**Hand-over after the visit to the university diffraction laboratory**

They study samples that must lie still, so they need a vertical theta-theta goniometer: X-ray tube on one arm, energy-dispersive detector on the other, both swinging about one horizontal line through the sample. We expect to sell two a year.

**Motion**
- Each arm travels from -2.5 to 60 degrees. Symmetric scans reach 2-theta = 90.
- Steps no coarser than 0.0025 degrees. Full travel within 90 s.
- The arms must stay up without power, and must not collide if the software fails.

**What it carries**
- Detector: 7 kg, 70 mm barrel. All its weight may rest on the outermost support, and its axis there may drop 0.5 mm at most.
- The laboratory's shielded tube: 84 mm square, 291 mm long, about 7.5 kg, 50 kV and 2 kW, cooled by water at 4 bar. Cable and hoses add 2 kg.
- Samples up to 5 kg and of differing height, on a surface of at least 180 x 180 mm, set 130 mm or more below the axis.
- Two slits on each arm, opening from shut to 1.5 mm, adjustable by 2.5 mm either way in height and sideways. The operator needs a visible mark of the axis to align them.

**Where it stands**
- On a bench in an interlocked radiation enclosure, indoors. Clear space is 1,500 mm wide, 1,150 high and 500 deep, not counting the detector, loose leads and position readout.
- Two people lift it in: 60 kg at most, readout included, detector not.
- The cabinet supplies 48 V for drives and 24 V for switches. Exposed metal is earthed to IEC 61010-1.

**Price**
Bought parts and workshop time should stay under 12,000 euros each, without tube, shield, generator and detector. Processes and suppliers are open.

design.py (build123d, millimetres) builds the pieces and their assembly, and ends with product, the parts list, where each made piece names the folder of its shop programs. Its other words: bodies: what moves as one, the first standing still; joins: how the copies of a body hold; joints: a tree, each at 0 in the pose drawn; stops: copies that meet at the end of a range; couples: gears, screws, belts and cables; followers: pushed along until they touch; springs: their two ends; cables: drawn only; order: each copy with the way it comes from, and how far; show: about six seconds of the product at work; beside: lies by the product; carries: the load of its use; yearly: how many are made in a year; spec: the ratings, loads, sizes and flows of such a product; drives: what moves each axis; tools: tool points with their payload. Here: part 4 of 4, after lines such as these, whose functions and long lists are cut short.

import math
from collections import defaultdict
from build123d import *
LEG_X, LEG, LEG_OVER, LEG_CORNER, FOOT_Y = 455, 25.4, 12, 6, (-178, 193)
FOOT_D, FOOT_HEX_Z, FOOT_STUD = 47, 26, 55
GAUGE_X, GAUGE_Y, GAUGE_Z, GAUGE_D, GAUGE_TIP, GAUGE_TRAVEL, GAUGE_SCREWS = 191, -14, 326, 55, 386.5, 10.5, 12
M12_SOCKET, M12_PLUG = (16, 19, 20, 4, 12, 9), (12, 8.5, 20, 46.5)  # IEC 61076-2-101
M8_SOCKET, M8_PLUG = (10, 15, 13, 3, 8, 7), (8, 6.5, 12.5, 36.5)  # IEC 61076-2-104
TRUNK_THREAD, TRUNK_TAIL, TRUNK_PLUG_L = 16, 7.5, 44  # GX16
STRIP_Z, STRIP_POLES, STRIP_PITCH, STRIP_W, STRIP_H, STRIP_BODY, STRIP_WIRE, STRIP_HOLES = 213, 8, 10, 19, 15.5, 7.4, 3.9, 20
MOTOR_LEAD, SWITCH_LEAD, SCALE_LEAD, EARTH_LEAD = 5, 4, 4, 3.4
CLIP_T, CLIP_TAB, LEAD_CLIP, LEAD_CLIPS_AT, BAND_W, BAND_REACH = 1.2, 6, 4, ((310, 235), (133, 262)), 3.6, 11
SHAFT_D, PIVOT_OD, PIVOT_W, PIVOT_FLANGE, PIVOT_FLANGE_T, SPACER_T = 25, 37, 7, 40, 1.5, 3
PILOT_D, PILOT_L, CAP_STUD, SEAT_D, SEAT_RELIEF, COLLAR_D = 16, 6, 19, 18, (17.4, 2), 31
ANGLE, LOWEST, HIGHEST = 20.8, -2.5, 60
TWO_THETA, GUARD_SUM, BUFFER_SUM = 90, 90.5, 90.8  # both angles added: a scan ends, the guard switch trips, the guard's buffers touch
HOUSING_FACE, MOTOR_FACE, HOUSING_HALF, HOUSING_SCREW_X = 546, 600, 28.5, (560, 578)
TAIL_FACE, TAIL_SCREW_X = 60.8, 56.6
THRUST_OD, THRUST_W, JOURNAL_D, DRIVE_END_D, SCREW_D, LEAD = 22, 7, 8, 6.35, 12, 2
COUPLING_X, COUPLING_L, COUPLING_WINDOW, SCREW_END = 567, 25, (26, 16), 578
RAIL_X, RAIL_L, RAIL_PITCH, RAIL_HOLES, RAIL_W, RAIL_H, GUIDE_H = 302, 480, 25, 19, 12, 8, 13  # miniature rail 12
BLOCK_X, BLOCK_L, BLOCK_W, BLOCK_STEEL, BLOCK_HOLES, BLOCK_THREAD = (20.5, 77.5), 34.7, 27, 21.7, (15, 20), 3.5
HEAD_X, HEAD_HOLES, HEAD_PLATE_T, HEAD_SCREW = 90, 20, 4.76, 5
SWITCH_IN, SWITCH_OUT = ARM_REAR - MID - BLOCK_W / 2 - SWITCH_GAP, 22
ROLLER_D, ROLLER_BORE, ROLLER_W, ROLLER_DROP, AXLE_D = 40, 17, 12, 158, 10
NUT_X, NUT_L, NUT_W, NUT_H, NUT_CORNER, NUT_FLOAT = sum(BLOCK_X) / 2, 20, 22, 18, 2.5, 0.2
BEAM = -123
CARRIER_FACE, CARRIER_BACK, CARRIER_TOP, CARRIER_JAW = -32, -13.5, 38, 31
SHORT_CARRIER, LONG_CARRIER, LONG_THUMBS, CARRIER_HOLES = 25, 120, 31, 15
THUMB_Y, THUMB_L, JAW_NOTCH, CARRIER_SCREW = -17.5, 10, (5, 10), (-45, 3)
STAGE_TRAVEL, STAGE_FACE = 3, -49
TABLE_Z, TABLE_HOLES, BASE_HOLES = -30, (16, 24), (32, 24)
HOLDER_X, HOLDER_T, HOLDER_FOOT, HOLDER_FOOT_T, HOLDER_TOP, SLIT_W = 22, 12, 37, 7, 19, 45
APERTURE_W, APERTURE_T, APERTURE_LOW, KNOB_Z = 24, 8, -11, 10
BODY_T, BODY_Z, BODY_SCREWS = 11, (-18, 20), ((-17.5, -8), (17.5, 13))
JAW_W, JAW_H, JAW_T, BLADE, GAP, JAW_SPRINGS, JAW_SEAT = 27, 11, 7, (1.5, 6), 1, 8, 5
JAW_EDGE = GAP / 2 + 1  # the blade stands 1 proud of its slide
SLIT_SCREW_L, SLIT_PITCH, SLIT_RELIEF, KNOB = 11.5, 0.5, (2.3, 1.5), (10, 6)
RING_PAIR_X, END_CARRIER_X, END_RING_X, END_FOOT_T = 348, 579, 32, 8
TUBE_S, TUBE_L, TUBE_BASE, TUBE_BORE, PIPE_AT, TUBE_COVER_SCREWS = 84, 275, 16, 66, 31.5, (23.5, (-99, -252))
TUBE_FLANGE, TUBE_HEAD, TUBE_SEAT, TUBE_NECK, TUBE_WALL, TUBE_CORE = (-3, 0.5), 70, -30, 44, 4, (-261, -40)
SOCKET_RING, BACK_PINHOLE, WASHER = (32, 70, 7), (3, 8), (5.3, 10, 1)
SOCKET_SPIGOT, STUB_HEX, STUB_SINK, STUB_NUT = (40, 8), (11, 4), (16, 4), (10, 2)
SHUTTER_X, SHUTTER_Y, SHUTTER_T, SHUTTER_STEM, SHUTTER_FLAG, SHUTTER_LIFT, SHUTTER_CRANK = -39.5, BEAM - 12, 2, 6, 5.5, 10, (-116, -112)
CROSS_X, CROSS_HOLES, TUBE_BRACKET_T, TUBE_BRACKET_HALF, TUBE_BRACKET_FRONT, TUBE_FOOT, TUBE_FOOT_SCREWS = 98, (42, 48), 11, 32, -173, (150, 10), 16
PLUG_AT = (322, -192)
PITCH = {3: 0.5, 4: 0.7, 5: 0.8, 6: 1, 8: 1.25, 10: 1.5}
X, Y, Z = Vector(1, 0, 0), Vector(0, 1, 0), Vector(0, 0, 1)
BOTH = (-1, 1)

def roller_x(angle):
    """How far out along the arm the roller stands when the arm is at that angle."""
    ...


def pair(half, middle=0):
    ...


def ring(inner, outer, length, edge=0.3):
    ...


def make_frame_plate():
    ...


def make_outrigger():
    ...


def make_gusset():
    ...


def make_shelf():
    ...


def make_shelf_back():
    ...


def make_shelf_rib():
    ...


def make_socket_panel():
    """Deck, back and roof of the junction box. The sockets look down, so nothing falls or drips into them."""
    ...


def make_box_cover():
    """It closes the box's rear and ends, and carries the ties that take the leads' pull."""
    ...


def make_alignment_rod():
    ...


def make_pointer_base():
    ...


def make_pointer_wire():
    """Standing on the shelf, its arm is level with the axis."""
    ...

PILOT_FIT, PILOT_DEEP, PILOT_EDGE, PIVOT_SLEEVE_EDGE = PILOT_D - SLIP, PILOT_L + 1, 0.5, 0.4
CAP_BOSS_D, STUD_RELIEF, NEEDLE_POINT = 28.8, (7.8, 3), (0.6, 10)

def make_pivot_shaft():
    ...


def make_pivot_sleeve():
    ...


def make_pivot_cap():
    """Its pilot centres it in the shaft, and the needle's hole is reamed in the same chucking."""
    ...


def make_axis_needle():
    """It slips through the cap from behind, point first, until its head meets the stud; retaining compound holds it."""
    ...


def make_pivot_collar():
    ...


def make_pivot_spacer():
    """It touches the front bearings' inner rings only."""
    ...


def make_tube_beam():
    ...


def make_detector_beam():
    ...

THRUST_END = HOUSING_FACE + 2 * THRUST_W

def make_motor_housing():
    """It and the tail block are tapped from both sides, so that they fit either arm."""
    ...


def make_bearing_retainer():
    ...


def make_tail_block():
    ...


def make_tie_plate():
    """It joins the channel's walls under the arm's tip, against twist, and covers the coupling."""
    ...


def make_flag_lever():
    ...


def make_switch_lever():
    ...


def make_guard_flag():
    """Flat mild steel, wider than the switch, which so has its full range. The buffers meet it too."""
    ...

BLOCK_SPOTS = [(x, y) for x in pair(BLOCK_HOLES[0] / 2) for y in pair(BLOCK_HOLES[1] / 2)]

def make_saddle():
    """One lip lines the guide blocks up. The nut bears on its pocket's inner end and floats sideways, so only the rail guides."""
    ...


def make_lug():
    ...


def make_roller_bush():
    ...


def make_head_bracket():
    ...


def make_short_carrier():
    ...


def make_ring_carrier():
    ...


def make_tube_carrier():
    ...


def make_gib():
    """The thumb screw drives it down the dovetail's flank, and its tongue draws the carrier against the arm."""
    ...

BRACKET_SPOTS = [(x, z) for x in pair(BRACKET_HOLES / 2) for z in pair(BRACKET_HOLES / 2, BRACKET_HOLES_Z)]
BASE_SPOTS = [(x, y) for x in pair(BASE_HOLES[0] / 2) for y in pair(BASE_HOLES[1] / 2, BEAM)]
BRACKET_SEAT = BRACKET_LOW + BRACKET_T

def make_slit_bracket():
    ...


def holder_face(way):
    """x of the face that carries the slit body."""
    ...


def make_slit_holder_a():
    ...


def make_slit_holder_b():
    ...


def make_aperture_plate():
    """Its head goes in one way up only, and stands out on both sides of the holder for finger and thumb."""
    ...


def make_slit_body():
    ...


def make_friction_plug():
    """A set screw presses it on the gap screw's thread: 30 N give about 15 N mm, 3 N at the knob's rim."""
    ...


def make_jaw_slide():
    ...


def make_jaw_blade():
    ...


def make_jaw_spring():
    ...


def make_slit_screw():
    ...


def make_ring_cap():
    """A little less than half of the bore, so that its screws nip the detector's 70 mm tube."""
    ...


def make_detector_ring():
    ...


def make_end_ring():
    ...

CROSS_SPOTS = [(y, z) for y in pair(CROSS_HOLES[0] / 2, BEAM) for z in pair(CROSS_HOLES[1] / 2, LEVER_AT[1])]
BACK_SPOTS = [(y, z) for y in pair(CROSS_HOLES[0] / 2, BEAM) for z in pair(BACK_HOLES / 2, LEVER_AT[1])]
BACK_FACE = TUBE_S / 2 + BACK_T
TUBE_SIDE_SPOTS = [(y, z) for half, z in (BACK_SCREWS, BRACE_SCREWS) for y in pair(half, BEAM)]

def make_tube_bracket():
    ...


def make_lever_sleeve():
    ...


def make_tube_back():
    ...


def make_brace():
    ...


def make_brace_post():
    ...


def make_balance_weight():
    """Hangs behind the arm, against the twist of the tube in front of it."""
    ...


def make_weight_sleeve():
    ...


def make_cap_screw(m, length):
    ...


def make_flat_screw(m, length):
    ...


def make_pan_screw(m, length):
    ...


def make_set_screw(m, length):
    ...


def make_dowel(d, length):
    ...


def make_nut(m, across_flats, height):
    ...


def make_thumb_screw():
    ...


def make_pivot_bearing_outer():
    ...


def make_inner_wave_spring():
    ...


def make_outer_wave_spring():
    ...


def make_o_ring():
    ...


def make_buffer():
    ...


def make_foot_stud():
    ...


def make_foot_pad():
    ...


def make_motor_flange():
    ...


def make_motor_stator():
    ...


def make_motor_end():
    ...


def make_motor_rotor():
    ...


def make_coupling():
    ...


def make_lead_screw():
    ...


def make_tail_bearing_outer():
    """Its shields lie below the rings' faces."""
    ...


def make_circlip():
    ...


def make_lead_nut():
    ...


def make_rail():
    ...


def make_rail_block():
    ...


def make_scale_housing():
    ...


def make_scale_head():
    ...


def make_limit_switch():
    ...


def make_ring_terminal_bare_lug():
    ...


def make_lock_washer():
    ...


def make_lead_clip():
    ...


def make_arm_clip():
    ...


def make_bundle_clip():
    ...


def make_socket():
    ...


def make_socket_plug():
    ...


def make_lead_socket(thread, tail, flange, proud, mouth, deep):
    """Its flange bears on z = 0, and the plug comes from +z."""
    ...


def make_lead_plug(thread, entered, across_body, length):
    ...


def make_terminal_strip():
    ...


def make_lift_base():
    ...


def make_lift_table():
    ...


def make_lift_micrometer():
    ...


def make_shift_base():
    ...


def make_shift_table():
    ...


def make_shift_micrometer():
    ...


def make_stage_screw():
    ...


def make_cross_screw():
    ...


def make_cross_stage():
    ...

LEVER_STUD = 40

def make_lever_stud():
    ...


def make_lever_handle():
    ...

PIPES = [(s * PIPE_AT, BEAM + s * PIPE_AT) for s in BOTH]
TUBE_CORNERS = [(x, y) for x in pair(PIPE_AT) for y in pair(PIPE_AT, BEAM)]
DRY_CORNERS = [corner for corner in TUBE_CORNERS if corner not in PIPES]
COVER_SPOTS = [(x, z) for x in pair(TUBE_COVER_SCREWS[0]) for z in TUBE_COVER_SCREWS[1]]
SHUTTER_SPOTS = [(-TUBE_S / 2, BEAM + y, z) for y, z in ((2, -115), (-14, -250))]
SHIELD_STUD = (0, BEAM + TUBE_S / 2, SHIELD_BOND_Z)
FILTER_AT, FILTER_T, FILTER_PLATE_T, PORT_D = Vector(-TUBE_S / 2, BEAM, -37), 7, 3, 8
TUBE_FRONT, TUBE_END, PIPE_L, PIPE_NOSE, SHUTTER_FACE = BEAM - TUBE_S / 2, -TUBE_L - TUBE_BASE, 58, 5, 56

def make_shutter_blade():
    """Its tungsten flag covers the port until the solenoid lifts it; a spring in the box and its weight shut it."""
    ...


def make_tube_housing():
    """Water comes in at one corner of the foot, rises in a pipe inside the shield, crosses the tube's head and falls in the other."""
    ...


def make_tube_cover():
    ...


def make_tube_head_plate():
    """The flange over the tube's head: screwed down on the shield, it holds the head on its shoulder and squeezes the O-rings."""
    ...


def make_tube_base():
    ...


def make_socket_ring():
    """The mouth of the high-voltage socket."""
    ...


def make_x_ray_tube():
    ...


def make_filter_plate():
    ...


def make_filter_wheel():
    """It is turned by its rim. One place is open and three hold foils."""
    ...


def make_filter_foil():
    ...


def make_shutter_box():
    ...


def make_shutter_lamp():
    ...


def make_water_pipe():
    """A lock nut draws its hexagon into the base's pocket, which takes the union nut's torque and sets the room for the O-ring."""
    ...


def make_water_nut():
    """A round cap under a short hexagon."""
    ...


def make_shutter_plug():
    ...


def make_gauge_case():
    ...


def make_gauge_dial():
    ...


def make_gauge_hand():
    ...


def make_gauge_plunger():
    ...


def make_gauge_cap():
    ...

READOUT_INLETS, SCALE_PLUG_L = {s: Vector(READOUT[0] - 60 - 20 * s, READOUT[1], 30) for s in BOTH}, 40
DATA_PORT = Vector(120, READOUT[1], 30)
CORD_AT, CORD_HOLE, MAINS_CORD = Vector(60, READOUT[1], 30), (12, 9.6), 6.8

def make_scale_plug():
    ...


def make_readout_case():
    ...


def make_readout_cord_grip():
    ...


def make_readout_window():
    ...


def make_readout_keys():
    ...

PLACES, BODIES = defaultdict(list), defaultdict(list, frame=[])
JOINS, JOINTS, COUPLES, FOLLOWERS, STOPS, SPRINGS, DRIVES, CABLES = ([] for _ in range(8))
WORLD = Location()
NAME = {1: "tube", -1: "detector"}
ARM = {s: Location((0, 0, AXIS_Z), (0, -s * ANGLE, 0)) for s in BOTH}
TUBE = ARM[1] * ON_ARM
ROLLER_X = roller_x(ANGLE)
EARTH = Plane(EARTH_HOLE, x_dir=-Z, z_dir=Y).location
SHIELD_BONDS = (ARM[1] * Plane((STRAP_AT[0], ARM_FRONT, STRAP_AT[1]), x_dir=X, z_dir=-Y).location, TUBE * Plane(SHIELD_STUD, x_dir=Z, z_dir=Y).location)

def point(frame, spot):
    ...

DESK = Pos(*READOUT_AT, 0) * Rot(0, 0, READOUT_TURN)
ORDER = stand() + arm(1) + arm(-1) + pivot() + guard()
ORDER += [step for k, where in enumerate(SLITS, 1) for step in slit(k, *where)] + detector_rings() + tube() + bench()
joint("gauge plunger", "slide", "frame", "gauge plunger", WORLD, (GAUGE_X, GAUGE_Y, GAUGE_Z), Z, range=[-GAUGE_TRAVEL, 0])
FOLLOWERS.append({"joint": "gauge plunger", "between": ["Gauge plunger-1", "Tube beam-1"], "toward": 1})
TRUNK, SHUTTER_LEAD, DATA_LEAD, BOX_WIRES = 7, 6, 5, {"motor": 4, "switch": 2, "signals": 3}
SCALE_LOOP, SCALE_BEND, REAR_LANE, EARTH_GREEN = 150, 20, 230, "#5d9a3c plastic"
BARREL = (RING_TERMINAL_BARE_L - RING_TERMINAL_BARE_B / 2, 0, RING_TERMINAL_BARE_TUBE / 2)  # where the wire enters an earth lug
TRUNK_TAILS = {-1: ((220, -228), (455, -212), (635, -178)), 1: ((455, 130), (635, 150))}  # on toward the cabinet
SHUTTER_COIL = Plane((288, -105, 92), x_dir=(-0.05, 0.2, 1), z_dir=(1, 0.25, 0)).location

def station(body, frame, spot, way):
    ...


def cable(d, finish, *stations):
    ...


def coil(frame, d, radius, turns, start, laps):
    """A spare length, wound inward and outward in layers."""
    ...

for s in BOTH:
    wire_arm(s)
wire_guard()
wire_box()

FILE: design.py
cable(SHUTTER_LEAD, "#8f9ea2 plastic", station("tube arm", TUBE, (-49, BEAM - 15, -272), -Z), *coil(SHUTTER_COIL, SHUTTER_LEAD, 86, 7, 90, 2),
      station("frame", WORLD, (*PLUG_AT, 52), -Z))
cable(EARTH_LEAD, EARTH_GREEN, station("frame", EARTH, BARREL, X),  # to the cabinet's earth bar
      *[station("frame", WORLD, (x, y, EARTH_LEAD / 2), X) for x, y in ((LEG_X - 15, 60), (TRUNK_TAILS[1][-1][0], 120))])
cable(EARTH_LEAD, EARTH_GREEN, station("tube arm", SHIELD_BONDS[0], BARREL, X), station("tube arm", SHIELD_BONDS[1], BARREL, -X))  # the shield's own earth
cable(DATA_LEAD, "black rubber", station("frame", DESK, DATA_PORT + Y * SCALE_PLUG_L, Y),  # to the controller
      station("frame", DESK, (DATA_PORT.X, DATA_PORT.Y + 140, DATA_LEAD / 2), Y),
      *[station("frame", WORLD, (x, REAR_LANE + dy, DATA_LEAD / 2), X) for x, dy in ((-LEG_X, 15), (0, 65), (TRUNK_TAILS[1][-1][0], 65))])
cable(MAINS_CORD, "black rubber", *[station("frame", DESK, CORD_AT + Y * y, Y) for y in (-CORD_HOLE[1], 10)],
      *[station("frame", DESK, (CORD_AT.X, CORD_AT.Y + y, MAINS_CORD / 2), Y) for y in (90, 220)])

# ---------------------------------------------------------------- pieces
ALLOY, SHEET, BRASS, STAINLESS = "aluminium 6061-T6", "aluminium 5052-H32", "brass C360", "stainless steel 303"
BLACK = "#1a1a1a anodised aluminium"


def made(piece, material=ALLOY, finish="aluminium", **more):
    return {piece: {"folder": piece.lower().replace(" ", "_"), "material": material, "finish": finish, **more}}


def bought(name, *parts):
    """The parts of one unit: piece, material, finish, grams and any threads."""
    return {piece: {"bought": name, "material": material, "finish": finish, "grams": grams, **({"threads": threads} if threads else {})}
            for piece, material, finish, grams, *threads in parts}


def threads(spots, way, d, depth, pitch=None, male=False):
    return [{"male": male, "d": d, "pitch": pitch or PITCH[d], "from": list(Vector(s)), "to": list(Vector(s) + way * depth)} for s in spots]


def connector(name, kind, socket, plug, pitch, grams):
    """A panel socket, its nut and the keyed plug on the lead."""
    thread, tail, _, proud, mouth, deep = socket
    return {**bought(f"circular connector {kind}, panel, front mount", (f"{name} socket", "brass", "nickel", grams[0], *threads([(0, 0, 0)], -Z, thread, tail - 3, pitch, True),
                                                                        *threads([(0, 0, proud)], -Z, mouth, deep, 1))),
            **bought(f"panel nut M{thread} x {pitch}", (f"{name} socket nut", "brass", "nickel", grams[1], *threads([(0, 0, 0)], Z, thread, 2.5, pitch))),
            **bought(f"circular cable plug {kind}, keyed, with cord grip", (f"{name} plug", "PA6 and brass", "black plastic", grams[2], *threads([(0, 0, 0)], -Z, plug[0], plug[1], 1, True)))}


def trunk_connector(socket, plug, pins):
    return {**bought(f"panel socket GX16, {pins} pins, 125 V 5 A", (socket, "zinc", "nickel", 12, *threads([(0, 0, 0)], Z, TRUNK_THREAD, 11.5, 1, True))),
            **bought(f"keyed cable plug GX16, {pins} pins, 125 V 5 A", (plug, "zinc", "nickel", 16, *threads([(0, 0, 5.5)], Z, TRUNK_THREAD, 6, 1)))}


STANDARD = {"Cap screw": ("ISO4762", make_cap_screw), "Flat screw": ("ISO10642", make_flat_screw), "Pan screw": ("ISO7045", make_pan_screw),
            "Set screw": ("ISO4026", make_set_screw), "Dowel": ("ISO2338", make_dowel)}
FASTENERS = {piece: piece.rpartition(" ")[::2] for piece in PLACES if piece.rpartition(" ")[0] in STANDARD}


def make_fastener(piece):
    kind, size = FASTENERS[piece]
    return STANDARD[kind][1](*map(int, size.lstrip("M").split("x")))


def scan_to(angle, seconds):
    return {"move": {f"{name} carriage": roller_x(angle) - ROLLER_X for name in NAME.values()}, "seconds": seconds}


def copies(piece, shape):
    return [place * shape for place in PLACES[piece]]


PIECES = {
    **made("Frame plate"), **made("Outrigger"), **made("Gusset"), **made("Shelf", finish="#ecebdc paint"), **made("Shelf back"), **made("Shelf rib"),
    **made("Socket panel", SHEET), **made("Alignment rod", "stainless steel 304", "stainless steel"),
    **made("Pointer base", BRASS, "brass"), **made("Pointer wire", "stainless steel 304", "stainless steel"),
    **made("Pivot shaft", "alloy steel 42CrMo4", "ground steel"),
    **made("Pivot cap", STAINLESS, "stainless steel", threads=threads([(0, 0, CAP_STUD)], -Z, 10, CAP_STUD - PILOT_L - STUD_RELIEF[1], male=True)),
    **made("Axis needle", "stainless steel 420", "stainless steel"), **made("Pivot collar", STAINLESS, "stainless steel"), **made("Pivot spacer", STAINLESS, "stainless steel"),
    **made("Tube beam"), **made("Detector beam"), **made("Motor housing"), **made("Bearing retainer", SHEET), **made("Tail block"),
    **made("Saddle"), **made("Lug"), **made("Roller bush", STAINLESS, "stainless steel"), **made("Head bracket", SHEET),
    **made("Short carrier", finish=BLACK), **made("Ring carrier", finish=BLACK), **made("Tube carrier"), **made("Gib", BRASS, "brass"),
    **made("Slit bracket"),
    **{k: v for way in BOTH for k, v in made("Slit holder " + "AB"[way < 0], threads=threads([(holder_face(way) - HOLDER_T / 2 + 0.5, BEAM - SLIT_W / 2, KNOB_Z)], Y, 3, (SLIT_W - APERTURE_W) / 2)).items()},
    **made("Slit body", threads=threads([(BODY_T / 2, BEAM, BODY_Z[1])], -Z, 3, BODY_Z[1] - JAW_EDGE - JAW_H - GAP)),
    **made("Aperture plate", BRASS, "brass"), **made("Jaw slide", BRASS, "brass"), **made("Jaw spring", "stainless steel 304", "stainless steel"),
    **made("Slit screw", STAINLESS, "stainless steel", threads=threads([(0, 0, -SLIT_RELIEF[1])], -Z, 3, SLIT_SCREW_L - SLIT_RELIEF[1], male=True)),
    **made("Detector ring"), **made("End ring"), **made("Tube bracket"), **made("Lever sleeve"), **made("Tube back", SHEET),
    **made("Brace", SHEET), **made("Brace post"), **made("Balance weight", BRASS, "brass"), **made("Weight sleeve"),
    **made("Tie plate", SHEET), **made("Flag lever"), **made("Ring cap"), **made("Friction plug", "acetal (POM)", "white plastic"),
    **made("Switch lever"), **made("Guard flag", "mild steel S235", "zinc steel"), **made("Box cover", SHEET), **made("Pivot sleeve", "alloy steel 42CrMo4", "ground steel"),
    **{piece: {"bought": f"{STANDARD[kind][0]} {size}", "finish": "blackened steel" if kind in ("Cap screw", "Set screw") else "stainless steel"} for piece, (kind, size) in FASTENERS.items()},
    "Washer M5": {"bought": "ISO7089 M5"}, "Nut M4": {"bought": "ISO4032 M4"}, "Nut M8": {"bought": "ISO4032 M8"}, "Thin nut M8x1": {"bought": "ISO4035 M8x1"}, "Buffer": {"bought": "FOOT 12x2"},
    "O-ring": {"bought": "ORING 6x1.5", "material": "rubber EPDM"},
    "Tail bearing outer": {"bought": "BEARING 608"}, "Tail bearing inner": {"bought": "BEARING 608"},
    "Circlip": {"bought": "shaft circlip DIN 471 8 x 0.8, groove 7.6 x 0.9", "material": "spring steel", "finish": "blackened steel", "grams": 0.2, "flexible": True},
    "Roller outer": {"bought": "BEARING 6203"}, "Roller inner": {"bought": "BEARING 6203"},
    **bought("flanged ball bearing F6805-ZZ, 25 x 37 x 7", ("Pivot bearing outer", "bearing steel", "ground steel", 15), ("Pivot bearing inner", "bearing steel", "ground steel", 9)),
    **bought("angular contact ball bearing 708, 8 x 22 x 7", ("Thrust bearing outer", "bearing steel", "ground steel", 8), ("Thrust bearing inner", "bearing steel", "ground steel", 4)),
    **bought("nested wave spring 25.3 x 30.3, free height 4, 130 N at 3", ("Inner wave spring", "spring steel", "blackened steel", 2)),
    **bought("nested wave spring 25.3 x 30.3, free height 4, 260 N at 2", ("Outer wave spring", "spring steel", "blackened steel", 2)),
    **bought("levelling foot M8 x 55, base 47, 200 kg", ("Foot stud", "zinc steel", "zinc steel", 32, *threads([(0, 0, FOOT_HEX_Z)], Z, 8, FOOT_STUD, male=True)), ("Foot pad", "PA6", "black plastic", 20)),
    **bought("stepper motor NEMA 23, 56 x 71, D shaft 6.35, 1.5 N m, 2.8 A", ("Motor stator", "laminated steel", "black paint", 520), ("Motor flange", "die-cast aluminium", "aluminium", 45),
             ("Motor end", "die-cast aluminium", "aluminium", 85), ("Motor rotor", "steel", "ground steel", 330)),
    **bought("bellows coupling 20 x 25, clamp hubs 6.35, 2 N m", ("Coupling", "stainless steel", "stainless steel", 18)),
    **bought("lead screw Tr12 x 2 with machined ends and square bronze nut",
             ("Lead screw", "steel C45", "bright steel", 380, *threads([(0, 0, TAIL_FACE)], Z, SCREW_D, HOUSING_FACE - TAIL_FACE, LEAD, True), *threads([(0, 0, THRUST_END - 0.5)], Z, 8, COUPLING_X - 0.5 - THRUST_END, 1, True)),
             ("Lead nut", "phosphor bronze", "bronze", 48, *threads([(-NUT_L / 2, 0, 0)], X, SCREW_D, NUT_L, LEAD))),
    **bought(f"miniature profile rail 12, {RAIL_L} long", ("Rail", "bearing steel", "ground steel", 312)),
    **bought("ball carriage for miniature profile rail 12, 2.84 kN dynamic, 3.92 kN static", ("Rail block", "bearing steel", "ground steel", 34, *threads([(x, y, -GUIDE_H) for x, y in BLOCK_SPOTS], Z, 3, BLOCK_THREAD))),
    **bought("sealed linear encoder, 420 mm, 0.001 mm, 5 V 0.1 A", ("Scale housing", "aluminium", "aluminium", 380),
             ("Scale head", "zinc", "dark grey paint", 60, *threads([(x, 0, 0) for x in pair(HEAD_HOLES)], Z, 4, 9))),
    **bought("inductive limit switch M8 x 1, range 2 mm, 24 V 0.1 A, normally closed", ("Limit switch", "brass", "nickel", 10, *threads([(0, 0, -SWITCH_IN)], Z, 8, SWITCH_IN + SWITCH_OUT - 4, 1, True))),
    **bought("nylon cable tie 3.6 x 100 with screw eye M4, 180 N", ("Arm clip", "PA6", "black plastic", 0.4)),
    **bought("nylon cable tie 3.6 x 120 with screw eye M4, 180 N", ("Bundle clip", "PA6", "black plastic", 0.4)),
    **bought(f"nylon P-clip {LEAD_CLIP} mm, 10 wide, M4", ("Lead clip", "PA6", "black plastic", 0.5)),
    **bought("bare ring terminal 2.5 mm2, M4", ("Ring terminal", "copper, tinned", "tin", 1.2)),
    **bought("spring lock washer M4, DIN 127 B, 4.1 x 7.6 x 0.9", ("Lock washer", "zinc steel", "zinc steel", 0.19)),
    **trunk_connector("Socket", "Socket plug", 8), **trunk_connector("Signal socket", "Signal plug", 7),
    **bought("panel nut M16 x 1", ("Socket nut", "brass", "nickel", 2.2, *threads([(0, 0, 0)], Z, TRUNK_THREAD, 2.5, 1))),
    **connector("Motor", "M12 A, 4 pins, 250 V, 4 A", M12_SOCKET, M12_PLUG, 1.5, (19, 2.7, 23)),
    **connector("Switch", "M8 A, 3 pins, 60 V, 3 A", M8_SOCKET, M8_PLUG, 0.75, (6.2, 1, 5.9)),
    **bought(f"terminal strip, {STRIP_POLES} poles, 4 mm2, 450 V, 32 A", ("Terminal strip", "PA6 and brass", "white plastic", 30)),
    **bought("knurled thumb screw M4 x 10, with collar, head 16 x 9.5", ("Thumb screw", "steel", "nickel", 8, *threads([(0, 0, 0)], -Z, 4, THUMB_L, male=True))),
    **bought("micrometer translation stage 40 x 60, travel 6, self-locking",
             ("Lift base", "aluminium", BLACK, 75, *threads([(0, CARRIER_FACE, z) for z in pair(CARRIER_HOLES)], -Y, 5, 7.5)),
             ("Lift table", "aluminium", BLACK, 45, *threads([(x, STAGE_FACE, z) for x, z in BRACKET_SPOTS], Y, 3, 7)), ("Lift micrometer", "stainless steel", "stainless steel", 10)),
    **bought("micrometer translation stage 44 x 44, travel 6, self-locking",
             ("Shift base", "aluminium", BLACK, 50, *threads([(x, y, BRACKET_SEAT) for x, y in BASE_SPOTS], Z, 3, 7)),
             ("Shift table", "aluminium", BLACK, 30, *threads([(x, y, TABLE_Z) for x in pair(TABLE_HOLES[0] / 2) for y in pair(TABLE_HOLES[1] / 2, BEAM)], -Z, 3, 6)),
             ("Shift micrometer", "stainless steel", "stainless steel", 13), ("Stage screw", "stainless steel", "stainless steel", 0.19)),
    **bought("lapped tungsten slit blade 20 x 6 x 1.5", ("Jaw blade", "tungsten", "grey steel", 3.4)),
    **bought("lockable cross stage 65 x 65", ("Cross stage", "aluminium", BLACK, 680, *threads([(CROSS_X, y, z) for y, z in CROSS_SPOTS], -X, 4, 8),
                                             *threads([(BACK_FACE, y, z) for y, z in BACK_SPOTS], X, 4, 9)), ("Cross screw", "stainless steel", "stainless steel", 0.3)),
    **bought("clamping lever M8 x 40, 78 long", ("Lever stud", "mild steel", "stainless steel", 38, *threads([(0, 0, 0)], -Z, 8, LEVER_STUD, male=True)), ("Lever handle", "zinc", "black paint", 95)),
    **bought("shield for a diffraction tube, with high-voltage socket, and spring-closed solenoid shutter with warning lamp, 24 V 0.4 A",
             ("Tube housing", "brass", "#b9c8c2 paint", 4560, *threads([(x, TUBE_FRONT + 1, z) for x, z in COVER_SPOTS], Y, 5, 9), *threads([(TUBE_S / 2, y, z) for y, z in TUBE_SIDE_SPOTS], -X, 5, 8.5),
              *threads([*SHUTTER_SPOTS, FILTER_AT], X, 4, 8.5), *threads([SHIELD_STUD], -Y, 4, 8.5),
              *threads([(x, y, TUBE_FLANGE[0]) for x, y in TUBE_CORNERS], -Z, 3, 8), *threads([(x, y, -TUBE_L) for x, y in DRY_CORNERS], Z, 5, 12)),
             ("Tube cover", "steel", "#6b6453 paint", 185), ("Tube base", "steel", "#55503f paint", 700), ("Socket ring", "stainless steel", "stainless steel", 195),
             ("Shutter box", "steel", "#b9c8c2 paint", 250), ("Shutter lamp", "PC", "#8e1414 plastic", 6), ("Shutter blade", "tungsten and steel", "grey steel", 47)),
    **bought("beam filter wheel, four places, with ball detent", ("Filter plate", "brass", "nickel", 100), ("Filter wheel", "stainless steel", "stainless steel", 87),
             ("Filter foil", "copper", "copper", 0.25)),
    **bought("water-cooled X-ray tube with dowelled flange, tungsten anode, 50 kV 2000 W",
             ("X-ray tube", "glass, copper and tungsten", "blackened steel", 1150), ("Tube head plate", "bronze", "bronze", 88)),
    **bought("bulkhead water stub M8 x 0.75 with union nut for 8 mm hose", ("Water pipe", "stainless steel", "stainless steel", 22, *threads([(0, 0, 0)], -Z, 8, STUB_SINK[1] + 2, 0.75, True)),
             ("Water nut", "brass", "brass", 18)),
    **bought("panel nut M8 x 0.75", ("Stub nut", "stainless steel", "stainless steel", 0.6, *threads([(0, 0, 0)], Z, 8, STUB_NUT[1], 0.75))),
    **bought("D-sub cable plug, 15 pins, metal hood", ("Shutter plug", "zinc", "nickel", 45)),
    **bought("D-sub cable plug, 9 pins", ("Scale plug", "ABS", "dark grey plastic", 20)),
    **bought("dial gauge 55, 10 mm, 0.01 mm, with return spring", ("Gauge case", "zinc", "chrome", 120, *threads([(0, 0, z) for z in pair(GAUGE_SCREWS)], -Y, 4, 7)),
             ("Gauge dial", "aluminium", "white paint", 4), ("Gauge hand", "aluminium", "black paint", 0.1), ("Gauge plunger", "stainless steel", "stainless steel", 8), ("Gauge cap", "POM", "black plastic", 1)),
    **bought("two-channel position readout with RS-232 port, 230 V 15 W, fused and earthed, with mains cord", ("Readout case", "die-cast aluminium", "#565b58 paint", 2200), ("Readout window", "acrylic", "#0c1510 plastic", 25), ("Readout keys", "silicone", "black plastic", 35),
             ("Readout cord grip", "PA6", "black plastic", 1.4)),
}
PIECES["Pivot shaft"]["threads"] = threads([(0, 0, PILOT_DEEP)], Z, 10, CAP_STUD + 2 - PILOT_DEEP)

if __name__ == "__main__":
    assembly = Compound(children=[
        *copies("Frame plate", make_frame_plate()),  # Frame plate
        *copies("Outrigger", make_outrigger()),  # Outrigger
        *copies("Gusset", make_gusset()),  # Gusset
        *copies("Shelf", make_shelf()),  # Shelf
        *copies("Shelf back", make_shelf_back()),  # Shelf back
        *copies("Shelf rib", make_shelf_rib()),  # Shelf rib

        *copies("Socket panel", make_socket_panel()),  # Socket panel
        *copies("Box cover", make_box_cover()),  # Box cover
        *copies("Alignment rod", make_alignment_rod()),  # Alignment rod
        *copies("Pointer base", make_pointer_base()),  # Pointer base
        *copies("Pointer wire", make_pointer_wire()),  # Pointer wire
        *copies("Pivot shaft", make_pivot_shaft()),  # Pivot shaft
        *copies("Pivot sleeve", make_pivot_sleeve()),  # Pivot sleeve
        *copies("Pivot cap", make_pivot_cap()),  # Pivot cap
        *copies("Axis needle", make_axis_needle()),  # Axis needle
        *copies("Pivot collar", make_pivot_collar()),  # Pivot collar
        *copies("Pivot spacer", make_pivot_spacer()),  # Pivot spacer
        *copies("Tube beam", make_tube_beam()),  # Tube beam
        *copies("Detector beam", make_detector_beam()),  # Detector beam
        *copies("Motor housing", make_motor_housing()),  # Motor housing
        *copies("Bearing retainer", make_bearing_retainer()),  # Bearing retainer
        *copies("Tail block", make_tail_block()),  # Tail block
        *copies("Saddle", make_saddle()),  # Saddle
        *copies("Lug", make_lug()),  # Lug
        *copies("Roller bush", make_roller_bush()),  # Roller bush
        *copies("Head bracket", make_head_bracket()),  # Head bracket
        *copies("Short carrier", make_short_carrier()),  # Short carrier
        *copies("Ring carrier", make_ring_carrier()),  # Ring carrier
        *copies("Tube carrier", make_tube_carrier()),  # Tube carrier
        *copies("Gib", make_gib()),  # Gib
        *copies("Slit bracket", make_slit_bracket()),  # Slit bracket
        *copies("Slit holder B", make_slit_holder_b()),  # Slit holder B
        *copies("Slit holder A", make_slit_holder_a()),  # Slit holder A
        *copies("Slit body", make_slit_body()),  # Slit body
        *copies("Aperture plate", make_aperture_plate()),  # Aperture plate
        *copies("Jaw slide", make_jaw_slide()),  # Jaw slide
        *copies("Jaw spring", make_jaw_spring()),  # Jaw spring
        *copies("Slit screw", make_slit_screw()),  # Slit screw
        *copies("Detector ring", make_detector_ring()),  # Detector ring
        *copies("End ring", make_end_ring()),  # End ring
        *copies("Tube bracket", make_tube_bracket()),  # Tube bracket
        *copies("Lever sleeve", make_lever_sleeve()),  # Lever sleeve
        *copies("Tube back", make_tube_back()),  # Tube back
        *copies("Brace", make_brace()),  # Brace
        *copies("Brace post", make_brace_post()),  # Brace post
        *copies("Balance weight", make_balance_weight()),  # Balance weight
        *copies("Weight sleeve", make_weight_sleeve()),  # Weight sleeve
        *copies("Tie plate", make_tie_plate()),  # Tie plate
        *copies("Flag lever", make_flag_lever()),  # Flag lever
        *copies("Switch lever", make_switch_lever()),  # Switch lever
        *copies("Guard flag", make_guard_flag()),  # Guard flag
        *copies("Ring cap", make_ring_cap()),  # Ring cap
        *copies("Friction plug", make_friction_plug()),  # Friction plug
        *copies("Cap screw M4x8", make_fastener("Cap screw M4x8")),  # Cap screw M4x8
        *copies("Cap screw M6x20", make_fastener("Cap screw M6x20")),  # Cap screw M6x20
        *copies("Cap screw M6x35", make_fastener("Cap screw M6x35")),  # Cap screw M6x35
        *copies("Cap screw M5x16", make_fastener("Cap screw M5x16")),  # Cap screw M5x16
        *copies("Flat screw M3x16", make_fastener("Flat screw M3x16")),  # Flat screw M3x16
        *copies("Cap screw M5x20", make_fastener("Cap screw M5x20")),  # Cap screw M5x20
        *copies("Cap screw M4x10", make_fastener("Cap screw M4x10")),  # Cap screw M4x10
        *copies("Cap screw M4x20", make_fastener("Cap screw M4x20")),  # Cap screw M4x20
        *copies("Cap screw M3x10", make_fastener("Cap screw M3x10")),  # Cap screw M3x10
        *copies("Cap screw M4x12", make_fastener("Cap screw M4x12")),  # Cap screw M4x12
        *copies("Dowel 4x16", make_fastener("Dowel 4x16")),  # Dowel 4x16
        *copies("Dowel 10x32", make_fastener("Dowel 10x32")),  # Dowel 10x32
        *copies("Dowel 10x20", make_fastener("Dowel 10x20")),  # Dowel 10x20
        *copies("Set screw M3x4", make_fastener("Set screw M3x4")),  # Set screw M3x4
        *copies("Cap screw M3x20", make_fastener("Cap screw M3x20")),  # Cap screw M3x20
        *copies("Cap screw M8x30", make_fastener("Cap screw M8x30")),  # Cap screw M8x30
        *copies("Flat screw M3x10", make_fastener("Flat screw M3x10")),  # Flat screw M3x10
        *copies("Cap screw M5x12", make_fastener("Cap screw M5x12")),  # Cap screw M5x12
        *copies("Cap screw M4x16", make_fastener("Cap screw M4x16")),  # Cap screw M4x16
        *copies("Cap screw M8x20", make_fastener("Cap screw M8x20")),  # Cap screw M8x20
        *copies("Cap screw M3x8", make_fastener("Cap screw M3x8")),  # Cap screw M3x8
        *copies("Cap screw M3x16", make_fastener("Cap screw M3x16")),  # Cap screw M3x16
        *copies("Cap screw M5x14", make_fastener("Cap screw M5x14")),  # Cap screw M5x14
        *copies("Flat screw M4x12", make_fastener("Flat screw M4x12")),  # Flat screw M4x12
        *copies("Pan screw M3x10", make_fastener("Pan screw M3x10")),  # Pan screw M3x10
        *copies("Pan screw M4x8", make_fastener("Pan screw M4x8")),  # Pan screw M4x8
        *copies("Pan screw M5x10", make_fastener("Pan screw M5x10")),  # Pan screw M5x10
        *copies("Cap screw M5x18", make_fastener("Cap screw M5x18")),  # Cap screw M5x18
        *copies("Cap screw M8x60", make_fastener("Cap screw M8x60")),  # Cap screw M8x60
        *copies("Washer M5", ring(*WASHER, 0.05)),  # Washer M5
        *copies("Nut M4", make_nut(4, 7, 3.2)),  # Nut M4
        *copies("Nut M8", make_nut(8, 13, 6.8)),  # Nut M8
        *copies("Thin nut M8x1", make_nut(8, 13, 4)),  # Thin nut M8x1
        *copies("Buffer", make_buffer()),  # Buffer
        *copies("Circlip", make_circlip()),  # Circlip
        *copies("Tail bearing outer", make_tail_bearing_outer()),  # Tail bearing outer
        *copies("Tail bearing inner", ring(JOURNAL_D, 12.5, THRUST_W)),  # Tail bearing inner
        *copies("Roller outer", ring(24.9, ROLLER_D, ROLLER_W)),  # Roller outer
        *copies("Roller inner", ring(ROLLER_BORE, 24.4, ROLLER_W)),  # Roller inner
        *copies("Pivot bearing outer", make_pivot_bearing_outer()),  # Pivot bearing outer
        *copies("Pivot bearing inner", ring(SHAFT_D, 28.88, PIVOT_W)),  # Pivot bearing inner
        *copies("Thrust bearing outer", ring(14, THRUST_OD, THRUST_W)),  # Thrust bearing outer
        *copies("Thrust bearing inner", ring(JOURNAL_D, 13.9, THRUST_W)),  # Thrust bearing inner
        *copies("Inner wave spring", make_inner_wave_spring()),  # Inner wave spring
        *copies("Outer wave spring", make_outer_wave_spring()),  # Outer wave spring
        *copies("O-ring", make_o_ring()),  # O-ring
        *copies("Foot stud", make_foot_stud()),  # Foot stud
        *copies("Foot pad", make_foot_pad()),  # Foot pad
        *copies("Motor stator", make_motor_stator()),  # Motor stator
        *copies("Motor flange", make_motor_flange()),  # Motor flange
        *copies("Motor end", make_motor_end()),  # Motor end
        *copies("Motor rotor", make_motor_rotor()),  # Motor rotor
        *copies("Coupling", make_coupling()),  # Coupling
        *copies("Lead screw", make_lead_screw()),  # Lead screw
        *copies("Lead nut", make_lead_nut()),  # Lead nut
        *copies("Rail", make_rail()),  # Rail
        *copies("Rail block", make_rail_block()),  # Rail block
        *copies("Scale housing", make_scale_housing()),  # Scale housing
        *copies("Scale head", make_scale_head()),  # Scale head
        *copies("Limit switch", make_limit_switch()),  # Limit switch
        *copies("Arm clip", make_arm_clip()),  # Arm clip
        *copies("Bundle clip", make_bundle_clip()),  # Bundle clip
        *copies("Lead clip", make_lead_clip()),  # Lead clip
        *copies("Ring terminal", make_ring_terminal_bare_lug()),  # Ring terminal
        *copies("Lock washer", make_lock_washer()),  # Lock washer
        *copies("Socket", make_socket()),  # Socket
        *copies("Socket nut", make_nut(TRUNK_THREAD, 19, 2.5)),  # Socket nut
        *copies("Socket plug", make_socket_plug()),  # Socket plug
        *copies("Signal socket", make_socket()),  # Signal socket
        *copies("Signal plug", make_socket_plug()),  # Signal plug
        *copies("Motor socket", make_lead_socket(*M12_SOCKET)),  # Motor socket
        *copies("Motor socket nut", make_nut(M12_SOCKET[0], 19, 2.5)),  # Motor socket nut
        *copies("Motor plug", make_lead_plug(*M12_PLUG)),  # Motor plug
        *copies("Switch socket", make_lead_socket(*M8_SOCKET)),  # Switch socket
        *copies("Switch socket nut", make_nut(M8_SOCKET[0], 12, 2.5)),  # Switch socket nut
        *copies("Switch plug", make_lead_plug(*M8_PLUG)),  # Switch plug
        *copies("Terminal strip", make_terminal_strip()),  # Terminal strip
        *copies("Thumb screw", make_thumb_screw()),  # Thumb screw
        *copies("Lift base", make_lift_base()),  # Lift base
        *copies("Lift table", make_lift_table()),  # Lift table
        *copies("Lift micrometer", make_lift_micrometer()),  # Lift micrometer
        *copies("Shift base", make_shift_base()),  # Shift base
        *copies("Shift table", make_shift_table()),  # Shift table
        *copies("Shift micrometer", make_shift_micrometer()),  # Shift micrometer
        *copies("Stage screw", make_stage_screw()),  # Stage screw
        *copies("Jaw blade", make_jaw_blade()),  # Jaw blade
        *copies("Cross stage", make_cross_stage()),  # Cross stage
        *copies("Cross screw", make_cross_screw()),  # Cross screw
        *copies("Lever stud", make_lever_stud()),  # Lever stud
        *copies("Lever handle", make_lever_handle()),  # Lever handle
        *copies("Tube housing", make_tube_housing()),  # Tube housing
        *copies("Tube cover", make_tube_cover()),  # Tube cover
        *copies("Tube head plate", make_tube_head_plate()),  # Tube head plate
        *copies("Tube base", make_tube_base()),  # Tube base
        *copies("Socket ring", make_socket_ring()),  # Socket ring
        *copies("Filter wheel", make_filter_wheel()),  # Filter wheel
        *copies("Filter plate", make_filter_plate()),  # Filter plate
        *copies("Filter foil", make_filter_foil()),  # Filter foil
        *copies("X-ray tube", make_x_ray_tube()),  # X-ray tube
        *copies("Shutter box", make_shutter_box()),  # Shutter box
        *copies("Shutter blade", make_shutter_blade()),  # Shutter blade
        *copies("Shutter lamp", make_shutter_lamp()),  # Shutter lamp
        *copies("Water pipe", make_water_pipe()),  # Water pipe
        *copies("Water nut", make_water_nut()),  # Water nut
        *copies("Stub nut", make_nut(8, *STUB_NUT)),  # Stub nut
        *copies("Shutter plug", make_shutter_plug()),  # Shutter plug
        *copies("Scale plug", make_scale_plug()),  # Scale plug
        *copies("Gauge case", make_gauge_case()),  # Gauge case
        *copies("Gauge dial", make_gauge_dial()),  # Gauge dial
        *copies("Gauge hand", make_gauge_hand()),  # Gauge hand
        *copies("Gauge plunger", make_gauge_plunger()),  # Gauge plunger
        *copies("Gauge cap", make_gauge_cap()),  # Gauge cap
        *copies("Readout case", make_readout_case()),  # Readout case
        *copies("Readout window", make_readout_window()),  # Readout window
        *copies("Readout keys", make_readout_keys()),  # Readout keys
        *copies("Readout cord grip", make_readout_cord_grip()),  # Readout cord grip
    ])

product = {
    "name": "Theta-theta X-ray diffractometer",
    "yearly": 2,
    "pieces": PIECES,
    "bodies": dict(BODIES),
    "joins": JOINS,
    "joints": JOINTS,
    "stops": STOPS,
    "couples": COUPLES,
    "followers": FOLLOWERS,
    "springs": SPRINGS,
    "drives": DRIVES,
    "tools": [{"on": "End ring-1", "at": point(ARM[-1], (-END_CARRIER_X - END_RING_X, BEAM, 0)), "payload_kg": 7},  # detector and nitrogen vessel lie in three rings; all on the last
              {"on": "Tube base-1", "at": point(TUBE, (0, BEAM, TUBE_END)), "payload_kg": 2}],  # high-voltage cable and hoses
    # Supply rails. The control cabinet and the generator are left out. The stop button, and the door switches of the
    # radiation enclosure that the instrument runs in, cut the drives, the shutter and the high voltage.
    #   48 V 6 A, fused, from the cabinet: two stepper drivers, 2.8 A a phase, by one grey cable to the junction box's 8-pin socket (5 A a pin),
    #     and on to each motor by an M12 socket (4 A a pin) and the motor's lead
    #   24 V 1 A, fused, from the cabinet: by the other grey cable to the box's 7-pin socket and the terminal strip, and on to each of five switches
    #     by an M8 socket and the switch's lead. The four limit switches go to the controller's inputs, and the guard switch to the upward
    #     inhibit of both drivers, so that it needs no software; a pulled plug reads as tripped. The shutter's solenoid has its own D-sub lead
    #   5 V 0.2 A, from the readout (230 V): two linear encoders, each by its own lead to a counter input; the readout's RS-232 lead gives both
    #     positions to the controller, which corrects each move by them, logs them and stops on a following error
    #   Earth, 2.5 mm2: cabinet to frame, frame to each arm, and tube arm to the tube's shield, each on a screw of its own
    # The screws lock themselves, so there are no brakes. High-voltage cable and hoses come with the generator, and go to the tube's base.
    # The base comes close to the bench, so the cable has a right-angle plug, at most 100 high and 45 across, and the hoses have elbows.
    "cables": CABLES,
    "order": ORDER,
    "beside": ["Pointer base-1", "Pointer wire-1", "Readout case-1", "Readout window-1", "Readout keys-1", "Readout cord grip-1", "Scale plug-1", "Scale plug-2", "Scale plug-3", "Shutter plug-1"],
    "carries": [{"on": ["Shelf-1"], "newtons": 50}],
    "show": [scan_to(5, 1.5), {"move": {"shutter": SHUTTER_LIFT}, "seconds": 0.2}, scan_to(TWO_THETA / 2, 3), {"move": {"shutter": 0}, "seconds": 0.2}, scan_to(ANGLE, 1.5)],
    # The travel is that of one arm; in a symmetric scan each uses 47.5 of it.
    "spec": {"grams": 42300, "volts": 48,
             "work": [{"drive": f"{name} carriage", "by": "motor", "out": f"{name} arm", "travel": HIGHEST - LOWEST, "rated": 520} for name in NAME.values()],
             "flows": [{"of": "water", "bar": 4, "bore": 4, **{mouth: point(TUBE, (x, y, TUBE_END - PIPE_L)) for mouth, (x, y) in zip(("in", "out"), PIPES)}}]},
}
